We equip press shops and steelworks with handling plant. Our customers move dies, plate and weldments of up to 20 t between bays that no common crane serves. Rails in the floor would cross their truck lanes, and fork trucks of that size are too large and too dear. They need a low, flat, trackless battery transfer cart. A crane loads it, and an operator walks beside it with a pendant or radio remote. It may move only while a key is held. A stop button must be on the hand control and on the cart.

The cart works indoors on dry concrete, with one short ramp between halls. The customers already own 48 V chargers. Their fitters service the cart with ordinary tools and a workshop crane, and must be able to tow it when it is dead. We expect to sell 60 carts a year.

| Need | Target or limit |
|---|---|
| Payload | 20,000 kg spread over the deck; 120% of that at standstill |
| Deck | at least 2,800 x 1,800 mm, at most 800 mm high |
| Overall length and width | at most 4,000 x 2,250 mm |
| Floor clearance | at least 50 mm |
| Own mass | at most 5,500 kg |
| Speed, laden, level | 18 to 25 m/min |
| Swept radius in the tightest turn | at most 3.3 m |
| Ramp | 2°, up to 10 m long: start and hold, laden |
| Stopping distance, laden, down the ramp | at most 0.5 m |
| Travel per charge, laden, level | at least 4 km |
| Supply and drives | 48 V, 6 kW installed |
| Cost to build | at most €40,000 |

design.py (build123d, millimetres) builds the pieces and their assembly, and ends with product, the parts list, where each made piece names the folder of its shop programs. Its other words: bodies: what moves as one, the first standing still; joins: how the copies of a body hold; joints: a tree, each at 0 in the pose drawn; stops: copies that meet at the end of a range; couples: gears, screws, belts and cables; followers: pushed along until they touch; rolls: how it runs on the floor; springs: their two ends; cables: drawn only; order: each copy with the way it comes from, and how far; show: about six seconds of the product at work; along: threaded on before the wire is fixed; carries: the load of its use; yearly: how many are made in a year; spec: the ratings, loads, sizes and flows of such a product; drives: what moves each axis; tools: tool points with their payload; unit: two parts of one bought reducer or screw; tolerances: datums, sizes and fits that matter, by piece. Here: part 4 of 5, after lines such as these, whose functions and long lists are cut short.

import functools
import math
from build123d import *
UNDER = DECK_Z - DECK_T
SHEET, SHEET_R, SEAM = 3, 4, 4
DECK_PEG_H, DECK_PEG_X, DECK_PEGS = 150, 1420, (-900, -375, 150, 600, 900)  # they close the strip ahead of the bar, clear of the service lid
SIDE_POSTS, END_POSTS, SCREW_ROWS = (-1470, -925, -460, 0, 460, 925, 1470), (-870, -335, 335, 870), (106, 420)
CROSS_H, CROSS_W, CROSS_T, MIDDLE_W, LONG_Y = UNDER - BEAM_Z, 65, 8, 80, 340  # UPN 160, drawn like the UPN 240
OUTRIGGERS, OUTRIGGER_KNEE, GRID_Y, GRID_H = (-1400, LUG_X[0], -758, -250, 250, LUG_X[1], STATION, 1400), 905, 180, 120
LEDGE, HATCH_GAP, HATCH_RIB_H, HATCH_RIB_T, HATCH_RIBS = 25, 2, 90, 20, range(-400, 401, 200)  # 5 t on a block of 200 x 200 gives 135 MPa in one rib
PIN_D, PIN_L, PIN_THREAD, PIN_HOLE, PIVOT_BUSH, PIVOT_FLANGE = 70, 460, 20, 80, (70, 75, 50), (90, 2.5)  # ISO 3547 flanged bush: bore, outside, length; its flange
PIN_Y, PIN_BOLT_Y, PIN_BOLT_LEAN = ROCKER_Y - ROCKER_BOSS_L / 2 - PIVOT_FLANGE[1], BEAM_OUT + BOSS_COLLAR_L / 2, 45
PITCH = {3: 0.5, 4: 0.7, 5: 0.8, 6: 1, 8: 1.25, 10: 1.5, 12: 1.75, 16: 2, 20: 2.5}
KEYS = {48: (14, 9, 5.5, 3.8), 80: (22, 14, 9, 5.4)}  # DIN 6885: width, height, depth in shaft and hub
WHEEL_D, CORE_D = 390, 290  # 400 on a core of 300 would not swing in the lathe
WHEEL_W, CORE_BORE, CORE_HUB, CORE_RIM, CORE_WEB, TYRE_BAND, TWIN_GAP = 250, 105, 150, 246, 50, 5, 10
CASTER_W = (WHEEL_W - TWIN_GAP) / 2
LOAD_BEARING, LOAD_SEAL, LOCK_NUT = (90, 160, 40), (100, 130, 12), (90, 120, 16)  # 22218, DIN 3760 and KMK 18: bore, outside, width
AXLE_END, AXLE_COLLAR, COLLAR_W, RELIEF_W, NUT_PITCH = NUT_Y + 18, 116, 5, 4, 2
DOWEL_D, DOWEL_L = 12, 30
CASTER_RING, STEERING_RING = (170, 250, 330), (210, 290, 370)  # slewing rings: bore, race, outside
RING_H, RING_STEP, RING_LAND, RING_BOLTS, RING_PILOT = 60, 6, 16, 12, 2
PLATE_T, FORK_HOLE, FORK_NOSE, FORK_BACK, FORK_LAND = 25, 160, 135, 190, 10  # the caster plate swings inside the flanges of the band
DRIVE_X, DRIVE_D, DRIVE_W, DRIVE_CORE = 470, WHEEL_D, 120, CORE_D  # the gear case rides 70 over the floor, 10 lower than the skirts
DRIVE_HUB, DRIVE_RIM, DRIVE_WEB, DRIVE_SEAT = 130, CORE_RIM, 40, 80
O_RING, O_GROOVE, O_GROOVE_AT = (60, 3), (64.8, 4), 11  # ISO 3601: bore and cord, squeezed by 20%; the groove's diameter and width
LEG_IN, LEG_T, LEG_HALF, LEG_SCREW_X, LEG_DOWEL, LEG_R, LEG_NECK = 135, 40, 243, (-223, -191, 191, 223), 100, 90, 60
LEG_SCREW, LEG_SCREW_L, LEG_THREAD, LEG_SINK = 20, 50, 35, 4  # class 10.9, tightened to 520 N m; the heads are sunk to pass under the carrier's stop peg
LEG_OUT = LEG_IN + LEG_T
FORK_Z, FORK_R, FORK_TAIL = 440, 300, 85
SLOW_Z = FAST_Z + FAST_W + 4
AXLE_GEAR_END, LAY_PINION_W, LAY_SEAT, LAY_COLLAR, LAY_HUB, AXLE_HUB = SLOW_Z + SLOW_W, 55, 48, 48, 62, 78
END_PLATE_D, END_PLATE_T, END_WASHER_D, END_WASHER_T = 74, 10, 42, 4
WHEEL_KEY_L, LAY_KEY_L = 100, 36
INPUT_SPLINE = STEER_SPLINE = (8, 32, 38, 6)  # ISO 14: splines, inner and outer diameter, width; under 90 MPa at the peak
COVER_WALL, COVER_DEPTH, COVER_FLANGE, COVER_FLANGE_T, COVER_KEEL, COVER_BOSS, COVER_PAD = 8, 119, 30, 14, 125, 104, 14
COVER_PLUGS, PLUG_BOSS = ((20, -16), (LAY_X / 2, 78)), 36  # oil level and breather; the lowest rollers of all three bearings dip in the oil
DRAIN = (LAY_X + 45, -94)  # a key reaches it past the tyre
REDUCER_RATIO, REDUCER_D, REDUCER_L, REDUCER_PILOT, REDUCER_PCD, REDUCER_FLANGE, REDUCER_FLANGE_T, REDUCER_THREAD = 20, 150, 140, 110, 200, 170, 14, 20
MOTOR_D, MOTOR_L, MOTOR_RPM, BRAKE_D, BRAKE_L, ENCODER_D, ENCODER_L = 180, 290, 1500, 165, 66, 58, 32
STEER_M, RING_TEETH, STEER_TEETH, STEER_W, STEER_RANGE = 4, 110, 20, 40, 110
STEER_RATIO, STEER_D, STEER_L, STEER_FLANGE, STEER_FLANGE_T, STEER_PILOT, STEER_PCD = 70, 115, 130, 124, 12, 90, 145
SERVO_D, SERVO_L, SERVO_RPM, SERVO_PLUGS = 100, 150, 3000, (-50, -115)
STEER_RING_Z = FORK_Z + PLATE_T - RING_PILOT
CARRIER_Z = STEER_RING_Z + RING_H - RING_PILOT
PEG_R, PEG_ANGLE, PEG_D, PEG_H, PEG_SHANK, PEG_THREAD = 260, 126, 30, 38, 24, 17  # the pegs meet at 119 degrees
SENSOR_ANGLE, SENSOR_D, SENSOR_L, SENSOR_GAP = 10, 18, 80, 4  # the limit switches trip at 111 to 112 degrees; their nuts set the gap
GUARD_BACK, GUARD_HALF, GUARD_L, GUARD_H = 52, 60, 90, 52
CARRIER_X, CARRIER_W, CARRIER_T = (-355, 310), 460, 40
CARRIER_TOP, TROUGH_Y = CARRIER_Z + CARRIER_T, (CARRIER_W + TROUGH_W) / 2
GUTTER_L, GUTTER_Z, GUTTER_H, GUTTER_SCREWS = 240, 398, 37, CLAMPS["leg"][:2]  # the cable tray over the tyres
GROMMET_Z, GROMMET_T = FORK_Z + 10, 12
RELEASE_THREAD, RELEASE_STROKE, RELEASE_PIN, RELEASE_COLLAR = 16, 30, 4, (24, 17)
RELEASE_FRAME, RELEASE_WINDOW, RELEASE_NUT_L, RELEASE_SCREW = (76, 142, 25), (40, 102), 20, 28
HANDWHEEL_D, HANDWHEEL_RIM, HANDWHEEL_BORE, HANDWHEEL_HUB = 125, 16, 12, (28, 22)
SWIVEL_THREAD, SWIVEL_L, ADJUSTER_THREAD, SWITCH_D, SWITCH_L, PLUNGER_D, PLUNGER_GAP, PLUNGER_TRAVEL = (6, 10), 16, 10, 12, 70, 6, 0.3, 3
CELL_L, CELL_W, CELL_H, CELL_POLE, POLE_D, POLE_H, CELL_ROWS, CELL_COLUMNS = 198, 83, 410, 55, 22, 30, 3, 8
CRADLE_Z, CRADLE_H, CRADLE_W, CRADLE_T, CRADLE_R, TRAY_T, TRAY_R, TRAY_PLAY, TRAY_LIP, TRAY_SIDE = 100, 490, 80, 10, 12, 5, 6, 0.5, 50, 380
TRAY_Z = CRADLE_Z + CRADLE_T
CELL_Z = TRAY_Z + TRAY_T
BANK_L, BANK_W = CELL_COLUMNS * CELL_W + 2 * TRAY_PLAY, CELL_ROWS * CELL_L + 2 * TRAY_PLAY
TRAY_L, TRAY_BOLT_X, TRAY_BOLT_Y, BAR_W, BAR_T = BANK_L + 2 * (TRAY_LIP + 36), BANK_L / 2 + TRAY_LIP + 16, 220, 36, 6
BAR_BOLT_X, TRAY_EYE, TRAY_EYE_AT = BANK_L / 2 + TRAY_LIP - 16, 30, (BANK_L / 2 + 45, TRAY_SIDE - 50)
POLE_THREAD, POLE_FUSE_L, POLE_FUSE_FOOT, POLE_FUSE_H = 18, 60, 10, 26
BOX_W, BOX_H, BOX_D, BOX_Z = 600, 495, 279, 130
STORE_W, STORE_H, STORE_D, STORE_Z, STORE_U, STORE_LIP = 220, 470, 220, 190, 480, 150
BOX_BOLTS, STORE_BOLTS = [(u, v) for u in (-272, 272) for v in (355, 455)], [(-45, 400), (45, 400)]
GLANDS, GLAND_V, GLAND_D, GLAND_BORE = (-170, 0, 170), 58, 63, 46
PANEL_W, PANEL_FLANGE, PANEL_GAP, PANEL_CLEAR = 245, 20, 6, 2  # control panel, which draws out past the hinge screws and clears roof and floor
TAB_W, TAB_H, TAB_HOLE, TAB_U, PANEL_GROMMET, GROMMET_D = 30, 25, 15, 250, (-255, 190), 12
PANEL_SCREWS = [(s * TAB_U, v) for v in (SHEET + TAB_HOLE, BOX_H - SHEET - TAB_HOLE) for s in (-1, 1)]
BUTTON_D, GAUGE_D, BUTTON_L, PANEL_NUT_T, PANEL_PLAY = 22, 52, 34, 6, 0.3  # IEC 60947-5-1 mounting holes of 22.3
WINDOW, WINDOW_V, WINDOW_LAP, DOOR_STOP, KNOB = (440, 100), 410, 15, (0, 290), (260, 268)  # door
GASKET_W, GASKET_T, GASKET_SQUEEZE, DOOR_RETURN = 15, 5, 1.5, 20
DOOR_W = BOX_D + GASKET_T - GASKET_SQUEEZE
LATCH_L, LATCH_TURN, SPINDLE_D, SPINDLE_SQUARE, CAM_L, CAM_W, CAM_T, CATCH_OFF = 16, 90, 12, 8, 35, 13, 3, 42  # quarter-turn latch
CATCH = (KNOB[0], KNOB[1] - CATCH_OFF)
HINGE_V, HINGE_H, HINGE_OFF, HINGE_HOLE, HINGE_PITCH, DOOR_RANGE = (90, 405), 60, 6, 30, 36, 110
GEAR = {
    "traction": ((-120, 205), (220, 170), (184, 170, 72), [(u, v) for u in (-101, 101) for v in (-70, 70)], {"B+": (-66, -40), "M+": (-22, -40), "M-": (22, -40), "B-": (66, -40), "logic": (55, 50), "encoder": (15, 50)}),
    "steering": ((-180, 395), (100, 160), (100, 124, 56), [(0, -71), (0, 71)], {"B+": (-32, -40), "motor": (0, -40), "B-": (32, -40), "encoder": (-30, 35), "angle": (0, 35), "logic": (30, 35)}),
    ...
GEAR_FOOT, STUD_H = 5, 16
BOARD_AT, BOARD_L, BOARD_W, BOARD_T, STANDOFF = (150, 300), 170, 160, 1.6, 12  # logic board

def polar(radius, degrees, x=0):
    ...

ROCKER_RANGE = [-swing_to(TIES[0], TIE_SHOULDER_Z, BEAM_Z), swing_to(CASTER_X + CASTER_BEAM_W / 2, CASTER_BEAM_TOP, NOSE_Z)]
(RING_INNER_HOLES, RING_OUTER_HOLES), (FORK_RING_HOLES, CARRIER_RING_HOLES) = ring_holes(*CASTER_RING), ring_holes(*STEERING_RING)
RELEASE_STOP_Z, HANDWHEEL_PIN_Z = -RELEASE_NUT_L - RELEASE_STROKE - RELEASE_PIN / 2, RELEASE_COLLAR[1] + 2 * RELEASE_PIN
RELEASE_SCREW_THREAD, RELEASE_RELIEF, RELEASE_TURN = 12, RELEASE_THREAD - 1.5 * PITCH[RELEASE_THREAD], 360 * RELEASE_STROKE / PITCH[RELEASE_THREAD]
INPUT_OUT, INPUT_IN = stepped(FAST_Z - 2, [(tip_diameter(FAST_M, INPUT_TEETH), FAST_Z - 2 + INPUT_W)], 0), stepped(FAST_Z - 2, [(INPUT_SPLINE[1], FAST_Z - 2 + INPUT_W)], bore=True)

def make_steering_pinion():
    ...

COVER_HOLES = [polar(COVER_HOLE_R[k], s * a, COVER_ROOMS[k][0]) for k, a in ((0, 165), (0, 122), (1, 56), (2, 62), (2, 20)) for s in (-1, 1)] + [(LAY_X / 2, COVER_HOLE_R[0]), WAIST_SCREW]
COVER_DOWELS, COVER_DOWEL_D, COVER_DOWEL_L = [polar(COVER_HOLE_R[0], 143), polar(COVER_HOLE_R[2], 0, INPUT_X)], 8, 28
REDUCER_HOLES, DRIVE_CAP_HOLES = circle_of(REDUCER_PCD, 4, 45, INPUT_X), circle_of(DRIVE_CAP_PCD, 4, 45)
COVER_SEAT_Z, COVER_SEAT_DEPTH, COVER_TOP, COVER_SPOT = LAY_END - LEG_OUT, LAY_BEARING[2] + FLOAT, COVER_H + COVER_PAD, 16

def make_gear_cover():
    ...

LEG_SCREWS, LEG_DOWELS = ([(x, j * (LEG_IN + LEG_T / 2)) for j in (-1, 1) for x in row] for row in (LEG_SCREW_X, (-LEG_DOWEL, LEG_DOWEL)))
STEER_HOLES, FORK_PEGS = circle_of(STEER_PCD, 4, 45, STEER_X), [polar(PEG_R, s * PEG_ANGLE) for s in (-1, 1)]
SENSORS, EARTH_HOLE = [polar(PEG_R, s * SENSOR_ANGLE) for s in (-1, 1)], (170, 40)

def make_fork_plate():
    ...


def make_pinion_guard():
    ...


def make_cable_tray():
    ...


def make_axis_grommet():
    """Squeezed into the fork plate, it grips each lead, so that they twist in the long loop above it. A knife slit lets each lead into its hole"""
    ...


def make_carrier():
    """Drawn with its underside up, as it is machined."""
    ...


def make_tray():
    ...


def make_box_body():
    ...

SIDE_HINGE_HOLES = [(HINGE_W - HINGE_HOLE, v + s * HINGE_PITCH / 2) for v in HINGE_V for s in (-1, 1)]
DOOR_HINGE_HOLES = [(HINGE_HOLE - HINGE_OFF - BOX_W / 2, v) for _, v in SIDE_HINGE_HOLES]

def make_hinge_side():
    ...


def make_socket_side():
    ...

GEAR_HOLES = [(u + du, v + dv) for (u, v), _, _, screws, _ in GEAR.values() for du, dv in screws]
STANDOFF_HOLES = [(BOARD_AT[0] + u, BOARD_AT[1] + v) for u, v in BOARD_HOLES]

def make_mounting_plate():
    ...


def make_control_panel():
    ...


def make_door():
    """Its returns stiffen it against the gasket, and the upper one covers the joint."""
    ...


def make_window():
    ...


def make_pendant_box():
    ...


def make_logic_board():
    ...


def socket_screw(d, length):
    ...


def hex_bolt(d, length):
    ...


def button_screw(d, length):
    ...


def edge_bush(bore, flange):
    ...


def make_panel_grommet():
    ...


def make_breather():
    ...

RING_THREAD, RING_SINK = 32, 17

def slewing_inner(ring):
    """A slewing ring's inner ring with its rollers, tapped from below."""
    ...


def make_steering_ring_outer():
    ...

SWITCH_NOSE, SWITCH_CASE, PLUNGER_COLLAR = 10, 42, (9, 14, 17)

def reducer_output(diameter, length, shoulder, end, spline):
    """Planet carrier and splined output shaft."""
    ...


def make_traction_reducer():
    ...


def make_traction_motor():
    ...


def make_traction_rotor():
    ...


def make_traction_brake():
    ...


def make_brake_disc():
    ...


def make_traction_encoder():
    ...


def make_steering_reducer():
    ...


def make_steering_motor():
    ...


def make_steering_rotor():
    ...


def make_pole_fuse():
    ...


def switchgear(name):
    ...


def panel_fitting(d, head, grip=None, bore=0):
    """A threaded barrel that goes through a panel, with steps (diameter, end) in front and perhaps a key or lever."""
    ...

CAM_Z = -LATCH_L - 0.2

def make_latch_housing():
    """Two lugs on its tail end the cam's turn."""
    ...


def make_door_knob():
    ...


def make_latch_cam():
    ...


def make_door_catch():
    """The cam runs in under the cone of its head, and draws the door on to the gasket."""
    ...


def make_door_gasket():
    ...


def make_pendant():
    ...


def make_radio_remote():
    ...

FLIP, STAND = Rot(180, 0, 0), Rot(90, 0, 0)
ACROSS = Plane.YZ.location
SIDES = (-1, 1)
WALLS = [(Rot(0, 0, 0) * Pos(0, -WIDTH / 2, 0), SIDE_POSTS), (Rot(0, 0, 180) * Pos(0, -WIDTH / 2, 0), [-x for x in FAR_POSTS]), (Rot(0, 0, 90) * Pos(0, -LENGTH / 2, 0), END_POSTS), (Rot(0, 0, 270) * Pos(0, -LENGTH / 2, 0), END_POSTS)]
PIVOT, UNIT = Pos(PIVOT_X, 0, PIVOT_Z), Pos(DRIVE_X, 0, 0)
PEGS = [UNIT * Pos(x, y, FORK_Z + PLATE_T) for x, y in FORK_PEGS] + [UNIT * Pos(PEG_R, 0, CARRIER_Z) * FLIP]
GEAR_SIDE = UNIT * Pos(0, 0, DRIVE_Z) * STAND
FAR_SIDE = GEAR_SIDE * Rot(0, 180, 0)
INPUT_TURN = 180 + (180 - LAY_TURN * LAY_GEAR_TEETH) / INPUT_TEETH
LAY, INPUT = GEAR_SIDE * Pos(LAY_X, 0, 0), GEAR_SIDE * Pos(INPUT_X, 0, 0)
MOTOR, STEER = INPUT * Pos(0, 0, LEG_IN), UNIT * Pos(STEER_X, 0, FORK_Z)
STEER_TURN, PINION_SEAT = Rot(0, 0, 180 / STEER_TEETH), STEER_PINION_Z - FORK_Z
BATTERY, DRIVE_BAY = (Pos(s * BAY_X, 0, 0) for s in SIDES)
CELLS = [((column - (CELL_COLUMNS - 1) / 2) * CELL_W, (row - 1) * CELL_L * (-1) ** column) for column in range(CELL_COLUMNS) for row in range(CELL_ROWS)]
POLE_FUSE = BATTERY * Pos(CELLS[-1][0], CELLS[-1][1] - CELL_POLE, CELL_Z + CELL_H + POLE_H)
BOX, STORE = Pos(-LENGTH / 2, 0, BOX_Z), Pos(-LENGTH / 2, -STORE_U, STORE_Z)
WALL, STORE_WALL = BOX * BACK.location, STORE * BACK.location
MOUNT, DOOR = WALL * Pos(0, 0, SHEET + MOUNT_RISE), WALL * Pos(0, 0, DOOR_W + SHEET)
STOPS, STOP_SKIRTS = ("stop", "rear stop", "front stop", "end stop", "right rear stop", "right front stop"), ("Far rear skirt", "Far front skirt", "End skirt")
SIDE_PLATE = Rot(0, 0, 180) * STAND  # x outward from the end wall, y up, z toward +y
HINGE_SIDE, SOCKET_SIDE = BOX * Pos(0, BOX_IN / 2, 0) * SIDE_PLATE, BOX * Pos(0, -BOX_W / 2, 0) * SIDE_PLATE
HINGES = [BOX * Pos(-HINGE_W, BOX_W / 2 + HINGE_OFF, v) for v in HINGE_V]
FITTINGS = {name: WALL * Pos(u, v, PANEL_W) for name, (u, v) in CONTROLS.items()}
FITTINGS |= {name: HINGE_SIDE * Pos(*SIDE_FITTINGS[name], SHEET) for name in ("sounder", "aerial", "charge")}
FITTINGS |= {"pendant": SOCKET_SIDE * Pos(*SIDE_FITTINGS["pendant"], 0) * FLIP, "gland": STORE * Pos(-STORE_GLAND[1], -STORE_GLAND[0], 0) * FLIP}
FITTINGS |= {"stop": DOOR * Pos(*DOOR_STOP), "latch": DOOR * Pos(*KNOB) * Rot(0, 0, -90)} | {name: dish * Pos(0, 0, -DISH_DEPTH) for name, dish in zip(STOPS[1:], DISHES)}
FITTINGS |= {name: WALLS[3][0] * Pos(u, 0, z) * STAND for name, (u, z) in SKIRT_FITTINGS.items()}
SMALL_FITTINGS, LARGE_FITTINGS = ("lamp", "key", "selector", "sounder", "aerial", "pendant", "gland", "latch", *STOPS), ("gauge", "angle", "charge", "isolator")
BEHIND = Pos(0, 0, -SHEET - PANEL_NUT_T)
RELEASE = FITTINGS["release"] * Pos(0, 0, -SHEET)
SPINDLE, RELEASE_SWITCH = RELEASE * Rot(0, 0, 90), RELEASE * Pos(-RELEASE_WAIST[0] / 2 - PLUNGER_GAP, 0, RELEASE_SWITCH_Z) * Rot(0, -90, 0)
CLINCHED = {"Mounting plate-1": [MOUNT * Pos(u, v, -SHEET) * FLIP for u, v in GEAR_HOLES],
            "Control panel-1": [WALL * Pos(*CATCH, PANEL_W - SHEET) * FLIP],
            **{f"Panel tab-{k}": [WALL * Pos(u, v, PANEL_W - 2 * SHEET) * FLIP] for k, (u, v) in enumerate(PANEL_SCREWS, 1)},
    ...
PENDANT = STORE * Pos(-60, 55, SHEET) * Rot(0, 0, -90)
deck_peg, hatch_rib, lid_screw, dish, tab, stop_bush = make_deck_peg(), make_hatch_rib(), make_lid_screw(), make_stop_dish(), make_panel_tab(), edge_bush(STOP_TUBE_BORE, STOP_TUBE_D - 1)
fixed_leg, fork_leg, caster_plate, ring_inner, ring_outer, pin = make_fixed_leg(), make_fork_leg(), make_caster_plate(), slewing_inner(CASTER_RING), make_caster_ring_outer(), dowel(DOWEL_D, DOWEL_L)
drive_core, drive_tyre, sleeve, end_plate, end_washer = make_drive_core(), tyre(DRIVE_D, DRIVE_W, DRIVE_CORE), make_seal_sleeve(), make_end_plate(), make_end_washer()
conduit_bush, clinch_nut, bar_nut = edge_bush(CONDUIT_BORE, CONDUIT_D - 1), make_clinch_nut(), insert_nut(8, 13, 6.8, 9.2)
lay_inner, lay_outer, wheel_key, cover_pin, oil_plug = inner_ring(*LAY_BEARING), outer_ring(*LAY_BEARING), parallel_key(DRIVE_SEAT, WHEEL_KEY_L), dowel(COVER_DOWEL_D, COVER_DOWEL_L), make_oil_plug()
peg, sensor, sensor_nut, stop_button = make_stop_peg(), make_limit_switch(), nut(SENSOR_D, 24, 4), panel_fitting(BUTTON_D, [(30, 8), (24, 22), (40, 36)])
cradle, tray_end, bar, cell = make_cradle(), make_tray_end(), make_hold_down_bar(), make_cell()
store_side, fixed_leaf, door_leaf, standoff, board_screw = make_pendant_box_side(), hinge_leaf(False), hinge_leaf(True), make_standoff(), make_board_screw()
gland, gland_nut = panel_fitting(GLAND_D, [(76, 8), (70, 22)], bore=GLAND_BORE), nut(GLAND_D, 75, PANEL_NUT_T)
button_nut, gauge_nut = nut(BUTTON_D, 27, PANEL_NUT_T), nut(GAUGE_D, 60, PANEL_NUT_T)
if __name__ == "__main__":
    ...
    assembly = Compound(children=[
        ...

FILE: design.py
        INPUT * Pos(0, 0, INPUT_OUT[-1][1]) * end_washer,  # End washer
        INPUT * Pos(0, 0, INPUT_OUT[-1][1] + END_WASHER_T) * hex_bolt(10, 25),  # Pinion bolt
        MOTOR * Rot(0, 0, INPUT_TURN) * reducer_output(REDUCER_D, REDUCER_L, INPUT_OUT[0][1] - LEG_IN, INPUT_OUT[-1][1] - LEG_IN - 1, INPUT_SPLINE),  # Traction reducer output-1
        MOTOR * make_traction_reducer(),  # Traction reducer-1
        MOTOR * make_traction_motor(),  # Traction motor-1
        MOTOR * make_traction_rotor(),  # Traction rotor-1
        MOTOR * make_traction_brake(),  # Traction brake-1
        MOTOR * make_brake_disc(),  # Brake disc-1
        MOTOR * make_traction_encoder(),  # Traction encoder-1
        *[GEAR_SIDE * Pos(x, y, LEG_IN - REDUCER_FLANGE_T) * FLIP * socket_screw(10, 30) for x, y in REDUCER_HOLES],  # Reducer screw
        GEAR_SIDE * Pos(0, 0, LEG_OUT) * make_gear_cover(),  # Gear cover-1
        *[GEAR_SIDE * Pos(x, y, LEG_OUT - COVER_DOWEL_L / 2) * cover_pin for x, y in COVER_DOWELS],  # Cover dowel
        *[GEAR_SIDE * Pos(x, y, LEG_OUT + COVER_FLANGE_T - 2) * socket_screw(8, 25) for x, y in COVER_HOLES],  # Cover screw
        *[GEAR_SIDE * place * oil_plug for place in (Pos(*COVER_PLUGS[0], LEG_OUT + COVER_TOP), Pos(*DRAIN, LEG_IN) * FLIP)],  # Oil plug
        GEAR_SIDE * Pos(*COVER_PLUGS[1], LEG_OUT + COVER_TOP) * make_breather(),  # Breather-1
        UNIT * Pos(0, 0, GUTTER_Z) * Rot(0, 0, 90) * make_cable_tray(),  # Cable tray-1
        *[side * Pos(x, y, LEG_OUT) * socket_screw(5, 50) for side in (GEAR_SIDE, FAR_SIDE) for x, y in GUTTER_SCREWS],  # Cable tray screw
        UNIT * Pos(0, 0, FORK_Z) * make_fork_plate(),  # Fork plate-1
        UNIT * Pos(0, 0, GROMMET_Z) * make_axis_grommet(),  # Axis grommet-1
        STEER * Pos(-GUARD_BACK, 0, PLATE_T + GUARD_H / 2) * ACROSS * make_pinion_guard(),  # Pinion guard-1
        *[UNIT * Pos(x, y, FORK_Z - DOWEL_L / 2) * pin for x, y in LEG_DOWELS],  # Dowel
        *[UNIT * Pos(x, y, FORK_Z + PLATE_T - LEG_SINK) * socket_screw(LEG_SCREW, LEG_SCREW_L) for x, y in LEG_SCREWS],  # Unit screw
        UNIT * Pos(0, 0, STEER_RING_Z) * slewing_inner(STEERING_RING),  # Steering ring inner-1
        UNIT * Pos(0, 0, STEER_RING_Z) * make_steering_ring_outer(),  # Steering ring outer-1
        *[UNIT * Pos(x, y, FORK_Z) * FLIP * hex_bolt(16, 50) for x, y in FORK_RING_HOLES],  # Ring bolt
        UNIT * Pos(*EARTH_HOLE, FORK_Z) * FLIP * hex_bolt(10, 16),  # Earth bolt-1
        STEER * make_steering_reducer(),  # Steering reducer-1
        STEER * STEER_TURN * reducer_output(STEER_D, STEER_L, PINION_SEAT, PINION_SEAT + STEER_W - 1, STEER_SPLINE),  # Steering reducer output-1
        STEER * make_steering_motor(),  # Steering motor-1
        STEER * make_steering_rotor(),  # Steering rotor-1
        *[UNIT * Pos(x, y, FORK_Z - STEER_FLANGE_T) * FLIP * socket_screw(10, 30) for x, y in STEER_HOLES],  # Steering screw
        STEER * STEER_TURN * Pos(0, 0, PINION_SEAT) * make_steering_pinion(),  # Steering pinion-1
        STEER * Pos(0, 0, PINION_SEAT + STEER_W) * end_washer,  # End washer
        STEER * Pos(0, 0, PINION_SEAT + STEER_W + END_WASHER_T) * hex_bolt(10, 25),  # Pinion bolt
        *[place * peg for place in PEGS],  # Stop peg
        *[place * Pos(0, 0, -t) * FLIP * end_washer for place, t in zip(PEGS, (PLATE_T, PLATE_T, CARRIER_T))],  # End washer
        *[place * Pos(0, 0, -PLATE_T - END_WASHER_T) * FLIP * hex_bolt(10, 20) for place in PEGS[:2]],  # Peg bolt
        PEGS[2] * Pos(0, 0, -CARRIER_T - END_WASHER_T) * FLIP * hex_bolt(10, 35),  # Long peg bolt-1
        UNIT * Pos(0, 0, CARRIER_TOP) * FLIP * make_carrier(),  # Carrier-1
        UNIT * Pos(0, 0, CARRIER_TOP) * edge_bush(FORK_HOLE, FORK_HOLE + 12),  # Carrier bush-1
        *[UNIT * Pos(x, y, CARRIER_TOP) * hex_bolt(16, 65) for x, y in CARRIER_RING_HOLES],  # Carrier screw
        *[UNIT * Pos(x, y, FORK_Z + PLATE_T + PEG_H + SENSOR_GAP) * sensor for x, y in SENSORS],  # Limit switch
        *[UNIT * Pos(x, y, z) * sensor_nut for z in (CARRIER_TOP, CARRIER_Z - 4) for x, y in SENSORS],  # Limit switch nut

        BATTERY * Pos(0, 0, TRAY_Z) * Rot(0, 0, 90) * make_tray(),  # Tray-1

        *[BATTERY * Rot(0, 0, 90 - 90 * s) * Pos(BANK_L / 2, 0, CELL_Z) * tray_end for s in SIDES],  # Tray end
        *[BATTERY * Pos(i * TRAY_BOLT_X, j * TRAY_BOLT_Y, CELL_Z) * hex_bolt(10, 16) for i in SIDES for j in SIDES],  # Tray bolt
        *[BATTERY * Pos(x, y, CELL_Z) * cell for x, y in CELLS],  # Cell
        *[BATTERY * Pos(0, s * CELL_L / 2, CELL_Z + CELL_H) * bar for s in SIDES],  # Hold-down bar
        *[BATTERY * Pos(i * BAR_BOLT_X, s * CELL_L / 2, CELL_Z + CELL_H + BAR_T) * socket_screw(8, 25) for s in SIDES for i in SIDES],  # Bar screw
        *[BATTERY * Pos(i * BAR_BOLT_X, s * CELL_L / 2, CELL_Z + CELL_H - TRAY_T) * FLIP * bar_nut for s in SIDES for i in SIDES],  # Bar nut
        POLE_FUSE * make_pole_fuse(),  # Pole fuse-1
        POLE_FUSE * Pos(0, 0, POLE_FUSE_FOOT) * hex_bolt(10, 25),  # Pole bolt-1

        BOX * make_box_body(),  # Box body-1
        HINGE_SIDE * make_hinge_side(),  # Hinge side-1
        SOCKET_SIDE * make_socket_side(),  # Socket side-1
        *[WALL * Pos(u, v, PANEL_W - 2 * SHEET) * Rot(0, 0, 180 * (v > BOX_H / 2)) * Pos(0, -TAB_HOLE, 0) * tab for u, v in PANEL_SCREWS],  # Panel tab
        WALL * Pos(0, 0, SHEET) * make_mounting_plate(),  # Mounting plate-1
        *[place * clinch_nut for places in CLINCHED.values() for place in places],  # Clinch nut
        *[WALL * Pos(u, v, 2 * SHEET) * socket_screw(10, 16) for u, v in BOX_BOLTS],  # Box screw
        *[WALL * Pos(u, GLAND_V, SHEET) * gland for u in GLANDS],  # Cable gland
        *[WALL * Pos(u, GLAND_V, 0) * BEHIND * gland_nut for u in GLANDS],  # Gland nut
        MOUNT * Pos(*GEAR["traction"][0]) * switchgear("traction"),  # Traction controller-1
        MOUNT * Pos(*GEAR["steering"][0]) * switchgear("steering"),  # Steering drive-1
        MOUNT * Pos(*GEAR["contactor"][0]) * switchgear("contactor"),  # Main contactor-1
        MOUNT * Pos(*GEAR["precharge"][0]) * switchgear("precharge"),  # Precharge module-1
        MOUNT * Pos(*GEAR["fuse"][0]) * switchgear("fuse"),  # Main fuse-1
        MOUNT * Pos(*GEAR["steering fuse"][0]) * switchgear("steering fuse"),  # Steering fuse-1
        MOUNT * Pos(*GEAR["converter"][0]) * switchgear("converter"),  # Converter-1
        MOUNT * Pos(*GEAR["receiver"][0]) * switchgear("receiver"),  # Radio receiver-1
        *[MOUNT * Pos(u, v, GEAR_FOOT) * socket_screw(5, 12) for u, v in GEAR_HOLES],  # Switchgear screw
        *[MOUNT * Pos(u, v, 0) * standoff for u, v in STANDOFF_HOLES],  # Standoff
        MOUNT * Pos(*BOARD_AT, STANDOFF) * make_logic_board(),  # Logic board-1
        *[MOUNT * Pos(u, v, STANDOFF + BOARD_T) * board_screw for u, v in STANDOFF_HOLES],  # Board screw
        WALL * make_control_panel(),  # Control panel-1
        WALL * Pos(*PANEL_GROMMET, PANEL_W) * make_panel_grommet(),  # Panel grommet-1
        WALL * Pos(*CATCH, PANEL_W) * make_door_catch(),  # Door catch-1
        *[WALL * Pos(u, v, PANEL_W) * button_screw(5, 10) for u, v in PANEL_SCREWS],  # Panel screw
        *[FITTINGS[name] * stop_button for name in STOPS],  # Stop button
        FITTINGS["lamp"] * panel_fitting(BUTTON_D, [(29, 5), (24, 14)]),  # Lamp-1
        FITTINGS["key"] * panel_fitting(BUTTON_D, [(29, 10)], (3, 20, 20)),  # Power switch-1
        FITTINGS["selector"] * panel_fitting(BUTTON_D, [(29, 10)], (8, 26, 14)),  # Selector-1
        FITTINGS["gauge"] * panel_fitting(GAUGE_D, [(60, 6)]),  # Charge gauge-1
        FITTINGS["angle"] * panel_fitting(GAUGE_D, [(60, 6)]),  # Steering gauge-1
        FITTINGS["aerial"] * panel_fitting(BUTTON_D, [(30, 14), (12, 160)]),  # Aerial-1
        FITTINGS["sounder"] * panel_fitting(BUTTON_D, [(70, 20), (60, 55)]),  # Sounder-1
        FITTINGS["charge"] * panel_fitting(GAUGE_D, [(68, 5), (60, 26)]),  # Charge socket-1
        FITTINGS["pendant"] * panel_fitting(BUTTON_D, [(30, 4), (26, 30), (18, 48)]),  # Pendant socket-1
        FITTINGS["gland"] * panel_fitting(BUTTON_D, [(28, 5)], bore=12),  # Pendant gland-1
        *[FITTINGS[name] * BEHIND * button_nut for name in SMALL_FITTINGS],  # Button nut
        *[FITTINGS[name] * BEHIND * gauge_nut for name in LARGE_FITTINGS],  # Gauge nut
        BOX * make_door(),  # Door-1
        WALL * Pos(0, BOX_H / 2, DOOR_W - GASKET_T) * make_door_gasket(),  # Door gasket-1
        WALL * Pos(0, WINDOW_V, DOOR_W - SHEET) * make_window(),  # Window-1
        FITTINGS["latch"] * make_latch_housing(),  # Latch housing-1
        FITTINGS["latch"] * make_door_knob(),  # Door knob-1
        FITTINGS["latch"] * make_latch_cam(),  # Latch cam-1
        FITTINGS["latch"] * Pos(0, 0, CAM_Z - CAM_T - 2) * FLIP * button_screw(5, 10),  # Latch screw-1
        *[hinge * fixed_leaf for hinge in HINGES],  # Hinge leaf
        *[hinge * door_leaf for hinge in HINGES],  # Door leaf
        *[HINGE_SIDE * Pos(w, v, 2 * SHEET) * button_screw(5, 10) for w, v in SIDE_HINGE_HOLES],  # Hinge screw
        *[DOOR * Pos(u, v, SHEET) * button_screw(5, 10) for u, v in DOOR_HINGE_HOLES],  # Hinge screw
        STORE * make_pendant_box(),  # Pendant box-1
        *[STORE * Pos(0, y, 0) * SIDE_PLATE * store_side for y in (-STORE_W / 2, STORE_W / 2 - SHEET)],  # Pendant box side
        *[STORE_WALL * Pos(u, v, SHEET) * socket_screw(10, 16) for u, v in STORE_BOLTS],  # Box screw
        PENDANT * make_pendant(),  # Pendant-1
        STORE * Pos(-160, 35, SHEET) * make_radio_remote(),  # Radio remote-1
    ])

# ---------------------------------------------------------------- Product
YELLOW, DARK, BLACK = "#ee9408 paint", "#232628 paint", "black paint"
S235, S355, GEAR_STEEL = "mild steel S235", "structural steel S355", "case-hardening steel 16MnCr5"
UP, DOWN, AHEAD, ASTERN, NEAR, FAR = [0, 0, 1], [0, 0, -1], [1, 0, 0], [-1, 0, 0], [0, -1, 0], [0, 1, 0]
SIDE_NAMES, WHEEL_NAMES = ("right", "left"), ("right fixed wheel", "left fixed wheel", "right caster wheel", "left caster wheel")


def made(material, finish, *pieces):
    return {name: {"folder": name.lower().replace(" ", "_").replace("-", "_"), "material": material, "finish": finish} for name in pieces}


def bought(name, finish, material, grams, *threads):
    return {"bought": name, "finish": finish, "material": material, "grams": grams, **({"threads": list(threads)} if threads else {})}


def thread(male, d, z0, z1, pitch=None, at=(0, 0)):
    return {"male": male, "d": d, "pitch": pitch or PITCH[d], "from": [*at, z0], "to": [*at, z1]}


def fitting(name, finish, grams, d=BUTTON_D):
    return bought(name, finish, "PA6", grams, thread(True, d, 0, -BUTTON_L / 2, 1.5))


def some(piece, count, first=1):
    return [f"{piece}-{k}" for k in range(first, first + count)]


def nuts_of(*names):
    return [f"Button nut-{SMALL_FITTINGS.index(name) + 1}" if name in SMALL_FITTINGS else f"Gauge nut-{LARGE_FITTINGS.index(name) + 1}" for name in names]


def put(copies, way=None, travel=60):
    return {"put": [copies] if isinstance(copies, str) else copies, **({"from": way, "travel": travel} if way else {})}


def joined(kind, one, others):
    return [[one, other, kind] for other in ([others] if isinstance(others, str) else others)]


def point(place, *offset):
    return [round(v, 2) for v in (place * Pos(*offset or (0, 0, 0))).position]


def back(way):
    return [-v for v in way]


TRACTION_UNIT = "DC gear motor 48 V 4.5 kW 1500 rpm 110 A with planetary reducer 20:1, spring brake 24 V 60 N m and encoder"
STEERING_UNIT = "servo gear motor 48 V 1.5 kW 3000 rpm 37 A with planetary reducer 70:1 and absolute encoder"
CASTER_SLEW, STEERING_SLEW = "slewing ring bearing 170 x 330 x 60, sealed", "slewing ring bearing 210 x 448 x 60, sealed, with 110 outer teeth of module 4"
# A tyre's band is 0.5 under its core's size, and is drawn 0.08 under
LOAD_TYRE, CASTER_TYRE, DRIVE_TYRE = (f"press-on tyre {d} x {w:g} x {core}, {tread} polyurethane of 93 Shore A on a steel band"
                                      for d, w, core, tread in ((WHEEL_D, WHEEL_W, CORE_D, "flat"), (WHEEL_D, CASTER_W, CORE_D, "crowned"), (DRIVE_D, DRIVE_W, DRIVE_CORE, "flat")))
HINGE, LATCH = "friction torque hinge 60 mm, 2 N m, with a stop at 110 degrees", "sealed quarter-turn latch 22 mm with a locking wing knob"
POSITION_SWITCH = "sealed position switch M12 x 1 with a sprung ball plunger, normally closed with positive opening, 24 V 6 A"
CASTER_THREADS, FORK_THREADS = ([thread(False, 16, 0, RING_THREAD, at=at) for at in places] for places in (RING_INNER_HOLES, FORK_RING_HOLES))
INPUT_END, STEER_END = INPUT_OUT[-1][1] - LEG_IN - 1, PINION_SEAT + STEER_W - 1

pieces = {
    **made(S235, YELLOW, "Deck", "Stop bar", "Deck peg", "Beam web", "Top flange", "Bottom flange", "Deep rib", "End rib", "Nose rib", "Side channel", "End channel", "Box channel", "Cross channel", "Bulkhead", "Middle beam", "Long channel",
           "Pin channel", "Outrigger", "Grid rib", "Nose grid rib", "Corner", "Stop conduit", "Conduit", "Fixed leg", "Skirt post", "Cradle", "Hatch", "Drive hatch", "Hatch rib", "Service lid", "Side skirt", "Far skirt",
           *STOP_SKIRTS, "Box skirt"),
    **made(S355, YELLOW, "Lifting lug", "Tow eye", "Pivot boss", "Axle plate"),
    **made(S355, BLACK, "Caster plate", "Fork leg", "Gear leg", "Outer leg", "Fork plate", "Carrier", "Rocker beam", "Rocker tie", "Caster beam", "Rocker boss", "Spring seat"),
    **made(S235, BLACK, "Lead trough", "Pinion guard", "Cable tray", "Tray", "Tray end", "Hold-down bar", "Release frame"),
    **made("spring steel", BLACK, "Rocker spring"),
    **made(S355, "zinc steel", "End plate"),
    **made(S235, "zinc steel", "End washer"),
    **made("steel DC01", DARK, "Box body", "Hinge side", "Socket side", "Panel tab", "Door", "Pendant box", "Pendant box side"),
    **made("steel DC01", "#3c4246 paint", "Control panel"),
    **made("aluminium 5052-H32", "aluminium", "Mounting plate"),  # it spreads the drives' heat into the box's wall
    **made("cast steel", BLACK, "Wheel core", "Caster core", "Drive core"),
    **made("ductile iron", "dark grey paint", "Bearing housing", "Gear cover"),
    **made("steel C45", "blackened steel", "Load axle", "Caster axle", "Thrust sleeve", "Bearing cap", "Drive cap", "Stop peg", "Release spindle"),
    **made("alloy steel 42CrMo4", "steel", "Drive axle", "Pivot pin"),
    **made(GEAR_STEEL, "steel", "Axle gear", "Lay gear", "Layshaft", "Input pinion", "Steering pinion", "Seal sleeve"),
    **made("phosphor bronze", "bronze", "Thrust washer"),
    **made("rubber NBR", "black rubber", "Axis grommet"),
    **made("acrylic", "clear", "Window"),
    **made("FR4", "green plastic", "Logic board"),
    "Load tyre": bought(LOAD_TYRE, "#8a4a38 plastic", "TPU", 14600),
    "Load band": bought(LOAD_TYRE, BLACK, S235, 9100),
    "Caster tyre": bought(CASTER_TYRE, "#8a4a38 plastic", "TPU", 6900),
    "Caster band": bought(CASTER_TYRE, BLACK, S235, 4400),
    "Wheel bush": bought("wrapped plain bush ISO 3547, steel with a PTFE lining, 100 x 105 x 115", "dark grey plastic", S235, 720),
    "Pivot bush": bought("wrapped flanged plain bush ISO 3547, steel with a PTFE lining, 70 x 75 x 50", "dark grey plastic", S235, 260),
    "Conduit bush": bought("push-in edge bush for a bore of 54", "black rubber", "rubber NBR", 20),
    **{name: bought("push-in edge bush for a bore of 16", "black rubber", "rubber NBR", 3) for name in ("Stop conduit bush", "Pull cable bush")},
    "Carrier bush": bought("push-in edge bush for a bore of 160", "black rubber", "rubber NBR", 60),
    "Panel grommet": bought("grommet for a hole of 12 in sheet of 3", "black rubber", "rubber NBR", 1),
    "Door gasket": bought("self-adhesive EPDM foam strip 15 x 5", "black rubber", "foam", 25),
    "Drive tyre": bought(DRIVE_TYRE, "#8a4a38 plastic", "TPU", 7000),
    "Drive band": bought(DRIVE_TYRE, BLACK, S235, 4400),
    **{f"{use} bearing {ring}": bought(name, "steel", "bearing steel 100Cr6", grams * share) for ring, share in (("inner", 0.6), ("outer", 0.4))
       for use, name, grams in (("Load", "spherical roller bearing 22218, 90 x 160 x 40", 3400), ("Drive", "spherical roller bearing 22212, 60 x 110 x 28", 1150), ("Lay", "spherical roller bearing 21307, 35 x 80 x 21", 520))},
    "Load seal": bought("radial shaft lip seal DIN 3760 100 x 130 x 12", "black rubber", "rubber NBR", 90),
    "Drive seal": bought("radial shaft lip seal DIN 3760 75 x 100 x 10", "black rubber", "rubber NBR", 50),
    "Sleeve O-ring": {"bought": f"ORING {O_RING[0]}x{O_RING[1]}", "material": "rubber NBR"},
    "Lock nut": bought("self-locking shaft nut KMK 18, M90 x 2", "steel", "steel C45", 560, thread(False, LOCK_NUT[0], 0, LOCK_NUT[2], NUT_PITCH)),
    "Grease nipple": bought("grease nipple DIN 71412 M8 x 1", "zinc steel", "free-cutting steel 11SMnPb30", 6, thread(True, 8, 0, -6, 1)),
    "Oil plug": bought("screw plug DIN 908 M16 x 1.5 with bonded seal", "zinc steel", "free-cutting steel 11SMnPb30", 25, thread(True, 16, 0, -12, 1.5)),
    "Breather": bought("breather plug M16 x 1.5", "brass", "brass C360", 40, thread(True, 16, 0, -12, 1.5)),
    "Caster ring inner": bought(CASTER_SLEW, "steel", "alloy steel 42CrMo4", 11000, *CASTER_THREADS),
    "Caster ring outer": bought(CASTER_SLEW, "steel", "alloy steel 42CrMo4", 12500),
    "Steering ring inner": bought(STEERING_SLEW, "steel", "alloy steel 42CrMo4", 13400, *FORK_THREADS),
    "Steering ring outer": bought(STEERING_SLEW, "steel", "alloy steel 42CrMo4", 32000, *[thread(False, 16, RING_H, RING_H - RING_THREAD, at=at) for at in CARRIER_RING_HOLES]),
    "Traction motor": bought(TRACTION_UNIT, BLACK, S235, 27000),
    "Traction rotor": bought(TRACTION_UNIT, "copper", "steel C45", 15000),
    "Traction reducer": bought(TRACTION_UNIT, "dark grey paint", "alloy steel 42CrMo4", 13000),
    "Traction reducer output": bought(TRACTION_UNIT, "steel", "alloy steel 42CrMo4", 5500, thread(False, 10, INPUT_END, INPUT_END - 22)),
    "Traction brake": bought(TRACTION_UNIT, "zinc steel", S235, 8000),
    "Brake disc": bought(TRACTION_UNIT, "dark grey plastic", "aluminium 6061-T6", 400),
    "Traction encoder": bought(TRACTION_UNIT, "aluminium", "aluminium 6061-T6", 250),
    "Steering reducer": bought(STEERING_UNIT, "#d8301c paint", "alloy steel 42CrMo4", 6000),
    "Steering reducer output": bought(STEERING_UNIT, "steel", "alloy steel 42CrMo4", 2600, thread(False, 10, STEER_END, STEER_END - 22)),
    "Steering motor": bought(STEERING_UNIT, BLACK, "aluminium 6061-T6", 3600),
    "Steering rotor": bought(STEERING_UNIT, "steel", "steel C45", 1400),
    "Limit switch": bought("inductive proximity sensor M18 x 1, 24 V, 8 mm, flush", "chrome", "brass C360", 60, thread(True, SENSOR_D, SENSOR_L - 12, 0, 1)),
    "Limit switch nut": bought("sensor lock nut M18 x 1", "chrome", "brass C360", 8, thread(False, SENSOR_D, 0, 4, 1)),
    **{name: bought(f"parallel key DIN 6885 A {KEYS[shaft][0]} x {KEYS[shaft][1]} x {length}", "steel", "steel C45", grams)
       for name, shaft, length, grams in (("Wheel key", DRIVE_SEAT, WHEEL_KEY_L, 230), ("Lay key", LAY_SEAT, LAY_KEY_L, 33))},
    "Cell": bought("flooded lead-acid traction cell 2 V 320 Ah, 198 x 83", "#3f8f46 plastic", "PP", 19500,
                   *[thread(False, 10, CELL_H + POLE_H, CELL_H + POLE_H - POLE_THREAD, at=(0, s * CELL_POLE)) for s in SIDES]),
    "Pole fuse": bought("battery terminal fuse 300 A 80 V on an insulated carrier", "red plastic", "PA6-GF30 V0", 180),
    "Traction controller": bought("DC motor controller 48 V 400 A, reversing, with encoder input and outputs for ready and moving", "black plastic", "aluminium 6061-T6", 3900),
    "Steering drive": bought("servo drive 48 V 100 A peak, with outputs for ready and position", "aluminium", "aluminium 6061-T6", 900),
    "Main contactor": bought("DC contactor 48 V 250 A, coil 24 V 10 W, with auxiliary contact", "black plastic", "PA6-GF30 V0", 1300),
    "Precharge module": bought("precharge module 48 V, PTC resistor 20 ohm with diode", "white plastic", "PA6-GF30 V0", 60),
    "Battery isolator": fitting("battery isolator switch 60 V 250 A, lockable", "red plastic", 380, GAUGE_D),
    "Battery fan": bought("explosion-proof brushless fan 120 x 120 x 38, 24 V 6 W, 150 m3/h, with guard", "black plastic", "PBT-GF30", 330),
    "Handwheel": bought("disc handwheel DIN 3670, 125, bore 12 with a cross hole", "red paint", "aluminium 6061-T6", 300),
    "Cable swivel": bought("swivel end M6 for a pull cable of 3 mm wire", "zinc steel", "free-cutting steel 11SMnPb30", 12, thread(True, SWIVEL_THREAD[0], 0, 2 - SWIVEL_THREAD[1])),
    "Cable adjuster": bought("sheath adjuster M10 with lock nut, for a lined pull cable", "zinc steel", "free-cutting steel 11SMnPb30", 25, thread(True, ADJUSTER_THREAD, 0, -14)),
    "Release switch": bought(POSITION_SWITCH, "chrome", "brass C360", 70, thread(True, SWITCH_D, SWITCH_CASE, SWITCH_NOSE, 1)),
    "Release plunger": bought(POSITION_SWITCH, "steel", "stainless steel 420", 4),
    "Release switch nut": bought("switch lock nut M12 x 1", "chrome", "brass C360", 5, thread(False, SWITCH_D, 0, 4, 1)),
    "Main fuse": bought("fuse holder with main fuse 250 A, charging fuse 80 A and control fuse 10 A, 80 V", "white plastic", "PA6-GF30 V0", 400),
    "Steering fuse": bought("fuse holder with fuse 63 A, 80 V", "white plastic", "PA6-GF30 V0", 150),
    "Converter": bought("DC-DC converter 48 V to 24 V 150 W", "aluminium", "aluminium 6061-T6", 600),
    "Radio receiver": bought("radio receiver 24 V, six relay outputs and a monitored stop relay", "orange plastic", "ABS", 400),
    "Radio remote": bought("six-button radio remote with stop button and its own cells", "#1d3f94 plastic", "ABS", 180),
    "Aerial": fitting("bulkhead whip aerial 433 MHz", "black plastic", 50),
    "Stop dish": bought("recessed dish 115 x 135 for a 22 mm button", "#1f6fd0 plastic", "PA6", 75),
    "Pendant": bought("push-button pendant 24 V with stop button", "#f0602a plastic", "ABS", 450),
    "Stop button": fitting("emergency stop switch 22 mm, 40 mm head, twist release, normally closed, 10 A", "red plastic", 70),
    "Lamp": fitting("LED pilot lamp 22 mm 24 V 0.5 W", "green plastic", 25),
    "Power switch": fitting("key switch 22 mm 60 V 10 A", "chrome", 70),
    "Selector": fitting("selector switch 22 mm 24 V, two poles, pendant or remote", "black plastic", 45),
    "Charge gauge": fitting("state-of-charge gauge 48 V, 52 mm", "black plastic", 90, GAUGE_D),
    "Steering gauge": fitting("steering angle gauge 0 to 10 V, 52 mm", "black plastic", 90, GAUGE_D),
    "Sounder": fitting("sounder with LED beacon 24 V 3 W", "orange plastic", 160),
    "Charge socket": fitting("keyed charging socket 48 V 80 A with two pilot and two auxiliary contacts and cap", "black plastic", 180, GAUGE_D),
    "Pendant socket": fitting("keyed circular connector, 9 pins, socket with plug", "chrome", 70),
    "Pendant gland": fitting("cable gland M22 x 1.5", "black plastic", 15),
    "Cable gland": fitting("cable gland M63 x 1.5 with a multi-hole insert", "black plastic", 110, GLAND_D),
    **{name: bought(f"lock nut M{d} x 1.5", "black plastic", "PA6", grams, thread(False, d, 0, PANEL_NUT_T, 1.5)) for name, d, grams in (("Button nut", BUTTON_D, 3), ("Gauge nut", GAUGE_D, 8), ("Gland nut", GLAND_D, 14))},
    "Hinge leaf": bought(HINGE, BLACK, "zinc", 70),
    "Door leaf": bought(HINGE, BLACK, "zinc", 50),
    "Latch housing": bought(LATCH, BLACK, "zinc", 30, thread(True, BUTTON_D, 0, -LATCH_L, 1.5)),
    "Door knob": bought(LATCH, "black plastic", "zinc", 50, thread(False, 5, CAM_Z - CAM_T, CAM_Z + 8)),
    "Latch cam": bought("cam 35 for a quarter-turn latch", "zinc steel", S235, 12),
    "Door catch": bought("mushroom keeper stud for a cam latch, M5", "zinc steel", S235, 35, thread(True, 5, 0, -8)),
    "Standoff": bought("hexagon spacer M3 x 12, male and female", "brass", "brass C360", 3, thread(True, 3, 0, -6), thread(False, 3, STANDOFF, STANDOFF - 7)),
    "Skirt screw": {"bought": "ISO7380 M6x10", "finish": YELLOW},
    "Release screw": {"bought": "ISO7380 M6x12", "finish": YELLOW},
    "Lid screw": {"bought": "ISO10642 M8x16", "finish": YELLOW},
    **{name: {"bought": standard} for name, standard in {
        "Cap screw": "ISO4762 M8x20", "Housing bolt": "ISO4762 M20x70", "Pad screw": "ISO4762 M16x60", "Ring bolt": "ISO4017 M16x50", "End bolt": "ISO4017 M16x35", "Pinion bolt": "ISO4017 M10x25",
        "Reducer screw": "ISO4762 M10x30", "Cover screw": "ISO4762 M8x25", "Unit screw": f"ISO4762 M{LEG_SCREW}x{LEG_SCREW_L}", "Earth bolt": "ISO4017 M10x16", "Steering screw": "ISO4762 M10x30", "Carrier screw": "ISO4017 M16x65",
        "Pin bolt": "ISO4762 M12x130", "Pin nut": "ISO7040 M12", "Long peg bolt": "ISO4017 M10x35", "Cable tray screw": "ISO4762 M5x50", "Fan screw": "ISO4762 M4x45", "Dish screw": "ISO7380 M5x10", "Latch screw": "ISO7380 M5x10",
        "Tray bolt": "ISO4017 M10x16", "Bar screw": "ISO4762 M8x25", "Box screw": "ISO4762 M10x16", "Switchgear screw": "ISO4762 M5x12", "Board screw": "ISO7045 M3x6", "Panel screw": "ISO7380 M5x10",
        "Hinge screw": "ISO7380 M5x10", "Peg bolt": "ISO4017 M10x20", "Pole bolt": "ISO4017 M10x25", "Bar nut": "ISO7040 M8", "Clinch nut": "CLINCH M5",
        "Dowel": f"ISO2338 {DOWEL_D}x{DOWEL_L}", "Cover dowel": f"ISO2338 {COVER_DOWEL_D}x{COVER_DOWEL_L}", "Release pin": f"ISO2338 {RELEASE_PIN}x{HANDWHEEL_HUB[0]}"}.items()},
}
pieces["Release spindle"]["threads"] = [thread(True, RELEASE_THREAD, -RELIEF_W, RELEASE_STOP_Z + RELEASE_PIN)]
pieces["Release frame"]["threads"] = [{"male": False, "d": RELEASE_THREAD, "pitch": PITCH[RELEASE_THREAD], "from": [0, 0, RELEASE_FRAME[2] / 2], "to": [0, RELEASE_NUT_L, RELEASE_FRAME[2] / 2]}]
numbers = iter(range(1, sum(map(len, CLINCHED.values())) + 1))
clinch_nuts = {sheet: [f"Clinch nut-{next(numbers)}" for _ in places] for sheet, places in CLINCHED.items()}
leg_screws, carrier_screws, tray_screws = some("Unit screw", len(LEG_SCREWS)), some("Carrier screw", RING_BOLTS), some("Cable tray screw", 4)
posts_before = [sum(len(posts) for _, posts in WALLS[:k]) for k in range(len(WALLS))]
skirt_posts, skirt_screws = ([some(piece, each * len(posts), each * before + 1) for (_, posts), before in zip(WALLS, posts_before)] for piece, each in (("Skirt post", 1), ("Skirt screw", len(SCREW_ROWS))))
hatches, cross_members = ("Hatch-1", "Drive hatch-1"), ("Cross channel-1", "Bulkhead-1")  # astern and ahead
long_channels, grid_ribs = ([some(piece, 2) for piece in pair] for pair in (("Long channel", "Pin channel"), ("Grid rib", "Nose grid rib")))

bodies = {
    "frame": ["Deck-1"],
    "carrier": ["Carrier-1", "Caster beam-1", "Steering ring outer-1", "Stop peg-3", "End washer-5", "Long peg bolt-1", "Carrier bush-1", *carrier_screws, *some("Pad screw", 2 * RING_BOLTS), *some("Conduit bush", 2, 5),
                *[name for piece in ("Rocker beam", "Rocker tie", "Rocker boss", "Lead trough", "Spring seat", "Caster ring outer", "Limit switch") for name in some(piece, 2)],
                *some("Pivot bush", 4), *some("Limit switch nut", 4)],
    "drive fork": ["Fork plate-1", "Steering ring inner-1", "Gear leg-1", "Outer leg-1", "Gear cover-1", "Drive cap-1", "Grease nipple-9", "Earth bolt-1", "Traction reducer-1", "Traction motor-1", "Traction brake-1",
                   "Traction encoder-1", "Steering reducer-1", "Steering motor-1", *some("Stop peg", 2), *some("Drive seal", 2), *some("Drive bearing outer", 2), *some("Lay bearing outer", 2), *some("Cap screw", 4, 33),
                   *some("Reducer screw", 4), *some("Cover dowel", 2), *some("Cover screw", len(COVER_HOLES)), *some("Oil plug", 2), "Breather-1", *some("Dowel", 4, 9), *leg_screws, *some("Steering screw", 4),
                   *some("Ring bolt", RING_BOLTS, 2 * RING_BOLTS + 1), "Pinion guard-1", *some("End washer", 2, 3), *some("Peg bolt", 2), "Axis grommet-1", "Cable tray-1", *tray_screws, *clinch_nuts["Cable tray-1"]],
    "drive wheels": ["Drive axle-1", "Axle gear-1", *[name for piece in ("Drive core", "Drive band", "Drive tyre", "Wheel key", "Seal sleeve", "Sleeve O-ring", "Drive bearing inner", "End plate", "End bolt") for name in some(piece, 2)]],
    "layshaft": ["Layshaft-1", "Lay gear-1", "Lay key-1", *some("Lay bearing inner", 2)],
    "input shaft": ["Traction reducer output-1", "Input pinion-1", "End washer-1", "Pinion bolt-1"],
    "traction rotor": ["Traction rotor-1", "Brake disc-1"],
    "steering pinion": ["Steering reducer output-1", "Steering pinion-1", "End washer-2", "Pinion bolt-2"],
    "steering rotor": ["Steering rotor-1"],
    "door": ["Door-1", "Window-1", "Door gasket-1", "Stop button-1", "Latch housing-1", *nuts_of("stop", "latch"), *some("Door leaf", 2), *some("Hinge screw", 4, 5), *clinch_nuts["Door-1"]],
    "latch": ["Door knob-1", "Latch cam-1", "Latch screw-1"],
    "release spindle": ["Release spindle-1", "Handwheel-1", "Cable swivel-1", *some("Release pin", 2)],
    "release plunger": ["Release plunger-1"],
}


def hinge(name, on, moves, place, axis, **more):
    return {"name": name, "type": "hinge", "on": on, "moves": moves, "at": point(place), "axis": axis, **more}

joints = [
    # The floor sets the rocker: it leaves 0 where the drive wheels run into a hollow or over a crest.
    hinge("suspension", "frame", "carrier", PIVOT, NEAR, range=ROCKER_RANGE, holds_by="load"),
    hinge("steering", "carrier", "drive fork", UNIT * Pos(0, 0, STEER_RING_Z + RING_H / 2), UP, range=[-STEER_RANGE, STEER_RANGE]),
    hinge("traction", "drive fork", "drive wheels", GEAR_SIDE, FAR),
    hinge("layshaft", "drive fork", "layshaft", LAY * Pos(0, 0, SLOW_Z), FAR),
    hinge("input shaft", "drive fork", "input shaft", MOTOR, FAR),
    hinge("traction rotor", "drive fork", "traction rotor", MOTOR * Pos(0, 0, -REDUCER_L - MOTOR_L / 2), FAR),
    hinge("steering pinion", "drive fork", "steering pinion", STEER, UP),
    hinge("steering rotor", "drive fork", "steering rotor", STEER * Pos(0, 0, -STEER_L - SERVO_L / 2), UP),
    # The hinges' friction holds the door open; shut, the latch holds it against the gasket.
    hinge("door", "frame", "door", HINGES[0], DOWN, range=[0, DOOR_RANGE], holds_by=["Hinge leaf-1", "Door leaf-1"], after={"latch": LATCH_TURN}),
    hinge("latch", "door", "latch", FITTINGS["latch"], AHEAD, range=[0, LATCH_TURN], holds_by=["Latch housing-1", "Door knob-1"]),
    # The thread locks itself against the cable's pull.
    {"name": "brake release", "type": "screw", "on": "frame", "moves": "release spindle", "at": point(RELEASE), "axis": ASTERN, "pitch": PITCH[RELEASE_THREAD], "range": [0, RELEASE_TURN]},
    {"name": "release plunger", "type": "slide", "on": "frame", "moves": "release plunger", "at": point(RELEASE_SWITCH, 0, 0, SWITCH_NOSE), "axis": FAR, "range": [0, PLUNGER_TRAVEL]},
]

# All welds are MAG fillets or butts. Screws without a locking nut are set with threadlocker, and gear cover, gear motor and caps are bedded in flange sealant
# Caster beam, legs, bosses and carrier are finished on the welded frame or rocker, on a floor borer; their programs are written for the single piece
joins, order = [], []
for k, side in enumerate(SIDE_NAMES):
    webs, ribs, top, bottom = some("Beam web", 2, 2 * k + 1), some("Deep rib", 4, 4 * k + 1) + some("End rib", 2, 2 * k + 1) + some("Nose rib", 2, 2 * k + 1), f"Top flange-{k + 1}", f"Bottom flange-{k + 1}"
    outriggers = some("Outrigger", len(OUTRIGGERS), len(OUTRIGGERS) * k + 1)
    joins += joined("weld", top, webs + ribs) + joined("weld", webs[0], ribs) + joined("weld", webs[1], ribs) + joined("weld", bottom, webs)
    joins += joined("weld", webs[1 - k], ["Middle beam-1", *cross_members]) + joined("weld", webs[k], outriggers) + joined("weld", f"Side channel-{k + 1}", outriggers)
    joins += [[other, web, "weld"] for web in webs for other in (*some("Axle plate", 2), "End channel-1", "Box channel-1", "Deck-1")]
    joins += joined("weld", f"Side channel-{k + 1}", ["Deck-1", *some("Lifting lug", 2, 2 * k + 1), *skirt_posts[k]])
    joins += joined("weld", cross_members[k], ["Deck-1", *grid_ribs[k], *long_channels[k]]) + joined("weld", "Middle beam-1", long_channels[k]) + joined("weld", "Deck-1", [*long_channels[k], f"Spring seat-{k + 3}"])
    joins += joined("weld", f"Conduit-{k + 1}", [*some("Axle plate", 2), *some("Cradle", 2)]) + joined("press", f"Conduit-{k + 1}", [f"Conduit bush-{k + 1}", f"Conduit bush-{k + 3}"]) + joined("weld", f"Cradle-{k + 1}", long_channels[0])
    joins += joined("weld", f"Axle plate-{k + 1}", some("Fixed leg", 4)) + joined("press", f"Axle plate-{k + 1}", f"Pull cable bush-{k + 1}") + joined("weld", f"Caster plate-{k + 1}", some("Fork leg", 2, 2 * k + 1))
    joins += joined("weld", f"Rocker beam-{k + 1}", [*some("Rocker tie", 2), "Caster beam-1", f"Rocker boss-{k + 1}", f"Spring seat-{k + 1}"]) + joined("press", f"Rocker boss-{k + 1}", some("Pivot bush", 2, 2 * k + 1))
    joins += joined("weld", "Carrier-1", [f"Rocker tie-{k + 1}", f"Lead trough-{k + 1}"]) + joined("press", "Rocker tie-1", f"Conduit bush-{k + 5}")
    joins += joined("weld", hatches[k], some("Hatch rib", len(HATCH_RIBS), len(HATCH_RIBS) * k + 1)) + joined("rests", hatches[k], long_channels[k])
    bosses, outward = some("Pivot boss", 2, 2 * k + 1), (NEAR, FAR)[k]
    joins += joined("weld", webs[1 - k], bosses[0]) + joined("weld", webs[k], bosses[1])
    order += [{"group": f"{side} beam", "steps": [put(top), put(ribs, DOWN), put(webs[1 - k], back(outward)), put(bosses[0], outward), put(webs[k], outward), put(bosses[1], outward), put(bottom, DOWN, 260)]}]
joins += joined("weld", "Deck-1", ["Stop bar-1", *some("Deck peg", len(DECK_PEGS))])
joins += joined("weld", "Middle beam-1", "Deck-1") + joined("weld", "Stop conduit-1", some("Outrigger", len(OUTRIGGERS), len(OUTRIGGERS) + 1)) + joined("press", "Stop conduit-1", some("Stop conduit bush", 2))
joins += joined("weld", "End channel-1", ["Deck-1", "Tow eye-1", "Corner-1", "Corner-4", *grid_ribs[1], *skirt_posts[2]])
joins += joined("weld", "Box channel-1", ["Deck-1", "Corner-2", "Corner-3", *grid_ribs[0], *skirt_posts[3]])
joins += joined("weld", "Side channel-1", some("Corner", 2, 3)) + joined("weld", "Side channel-2", some("Corner", 2)) + joined("press", "Release spindle-1", some("Release pin", 2))
joins += joined("weld", "Tray-1", some("Tray end", 2)) + joined("press", "Axis grommet-1", "Fork plate-1") + joined("press", "Panel grommet-1", "Control panel-1")
joins += joined("weld", "Box body-1", ["Hinge side-1", "Socket side-1", *some("Panel tab", 4)]) + joined("weld", "Pendant box-1", some("Pendant box side", 2)) + joined("glue", "Door-1", ["Window-1", "Door gasket-1"])
joins += joined("weld", "Fork plate-1", "Pinion guard-1") + [[nut, sheet, "press"] for sheet, nuts in clinch_nuts.items() for nut in nuts]
joins += joined("rests", "Pendant-1", "Pendant box-1") + joined("rests", "Radio remote-1", "Pendant box-1")
PIN_TRAVEL, PIN_BOLT_WAY = PIN_Y + PIN_L - LONG_Y + 20, [polar(1, PIN_BOLT_LEAN)[0], 0, polar(1, PIN_BOLT_LEAN)[1]]
order += [
    put("@right beam"), put(["Middle beam-1", *cross_members], FAR), put("@left beam", FAR), put(long_channels[0] + long_channels[1], UP, 200),
    put(some("Outrigger", 8), NEAR), put(some("Outrigger", 8, 9), FAR), put(grid_ribs[0], ASTERN, 80), put(grid_ribs[1], AHEAD, 80),
    put("Side channel-1", NEAR, 100), put("Side channel-2", FAR, 100), put("End channel-1", AHEAD, 100), put("Box channel-1", ASTERN, 100), put(some("Corner", 4), DOWN, 650), put("Deck-1", UP),
    put(["Stop bar-1", *some("Deck peg", len(DECK_PEGS))], UP), put("Tow eye-1", AHEAD),
    put(some("Spring seat", 2, 3), DOWN, 400), put("Axle plate-1", DOWN, 480), put(some("Fixed leg", 4), DOWN, 480), put("Axle plate-2", DOWN, 480), put(some("Cradle", 2), DOWN, 600),
    put(some("Conduit", 2), AHEAD, 1320), put("Stop conduit-1", DOWN, 400), put(some("Lifting lug", 4), DOWN, 400), put(sum(skirt_posts, []), DOWN, 400),
    put("Stop conduit bush-1", ASTERN, 20), put("Stop conduit bush-2", AHEAD, 20), put([*some("Conduit bush", 2), *some("Pull cable bush", 2)], ASTERN, 30), put(some("Conduit bush", 2, 3), AHEAD, 30),
    {"group": "rocker", "steps": [
        put("Carrier-1"), put("Lead trough-1", NEAR), put("Lead trough-2", FAR), put("Rocker tie-1", ASTERN), put("Rocker tie-2", AHEAD), put("Rocker beam-1", NEAR), put("Rocker beam-2", FAR), put("Caster beam-1", AHEAD, 380),
        put(some("Spring seat", 2), UP), put("Rocker boss-1", NEAR, 120), put("Rocker boss-2", FAR, 120), put(["Pivot bush-1", "Pivot bush-3"], NEAR), put(["Pivot bush-2", "Pivot bush-4"], FAR),
        put(some("Conduit bush", 2, 5), ASTERN, 30), put("Carrier bush-1", UP, 30), put("Stop peg-3", DOWN, 30), put("End washer-5", UP, 20), put("Long peg bolt-1", UP, 40),
        put(some("Limit switch", 2), UP), put(some("Limit switch nut", 2), UP, 40), put(some("Limit switch nut", 2, 3), DOWN, 40), put(some("Rocker spring", 2), UP)]},
    # Jacks press the rocker up against its springs, and the pins go in through the drive's hatch.
    put("@rocker", DOWN, 640), *[{"put": [pin], "path": [[0, -s * PIN_TRAVEL, 0], [0, 0, CROSS_H]]} for pin, s in zip(some("Pivot pin", 2), SIDES)],
    put(some("Pin bolt", 2), back(PIN_BOLT_WAY), 140), {"put": some("Pin nut", 2), "path": [[24 * v for v in PIN_BOLT_WAY], [40, 0, 0], [0, 0, -UNDER]]},
]
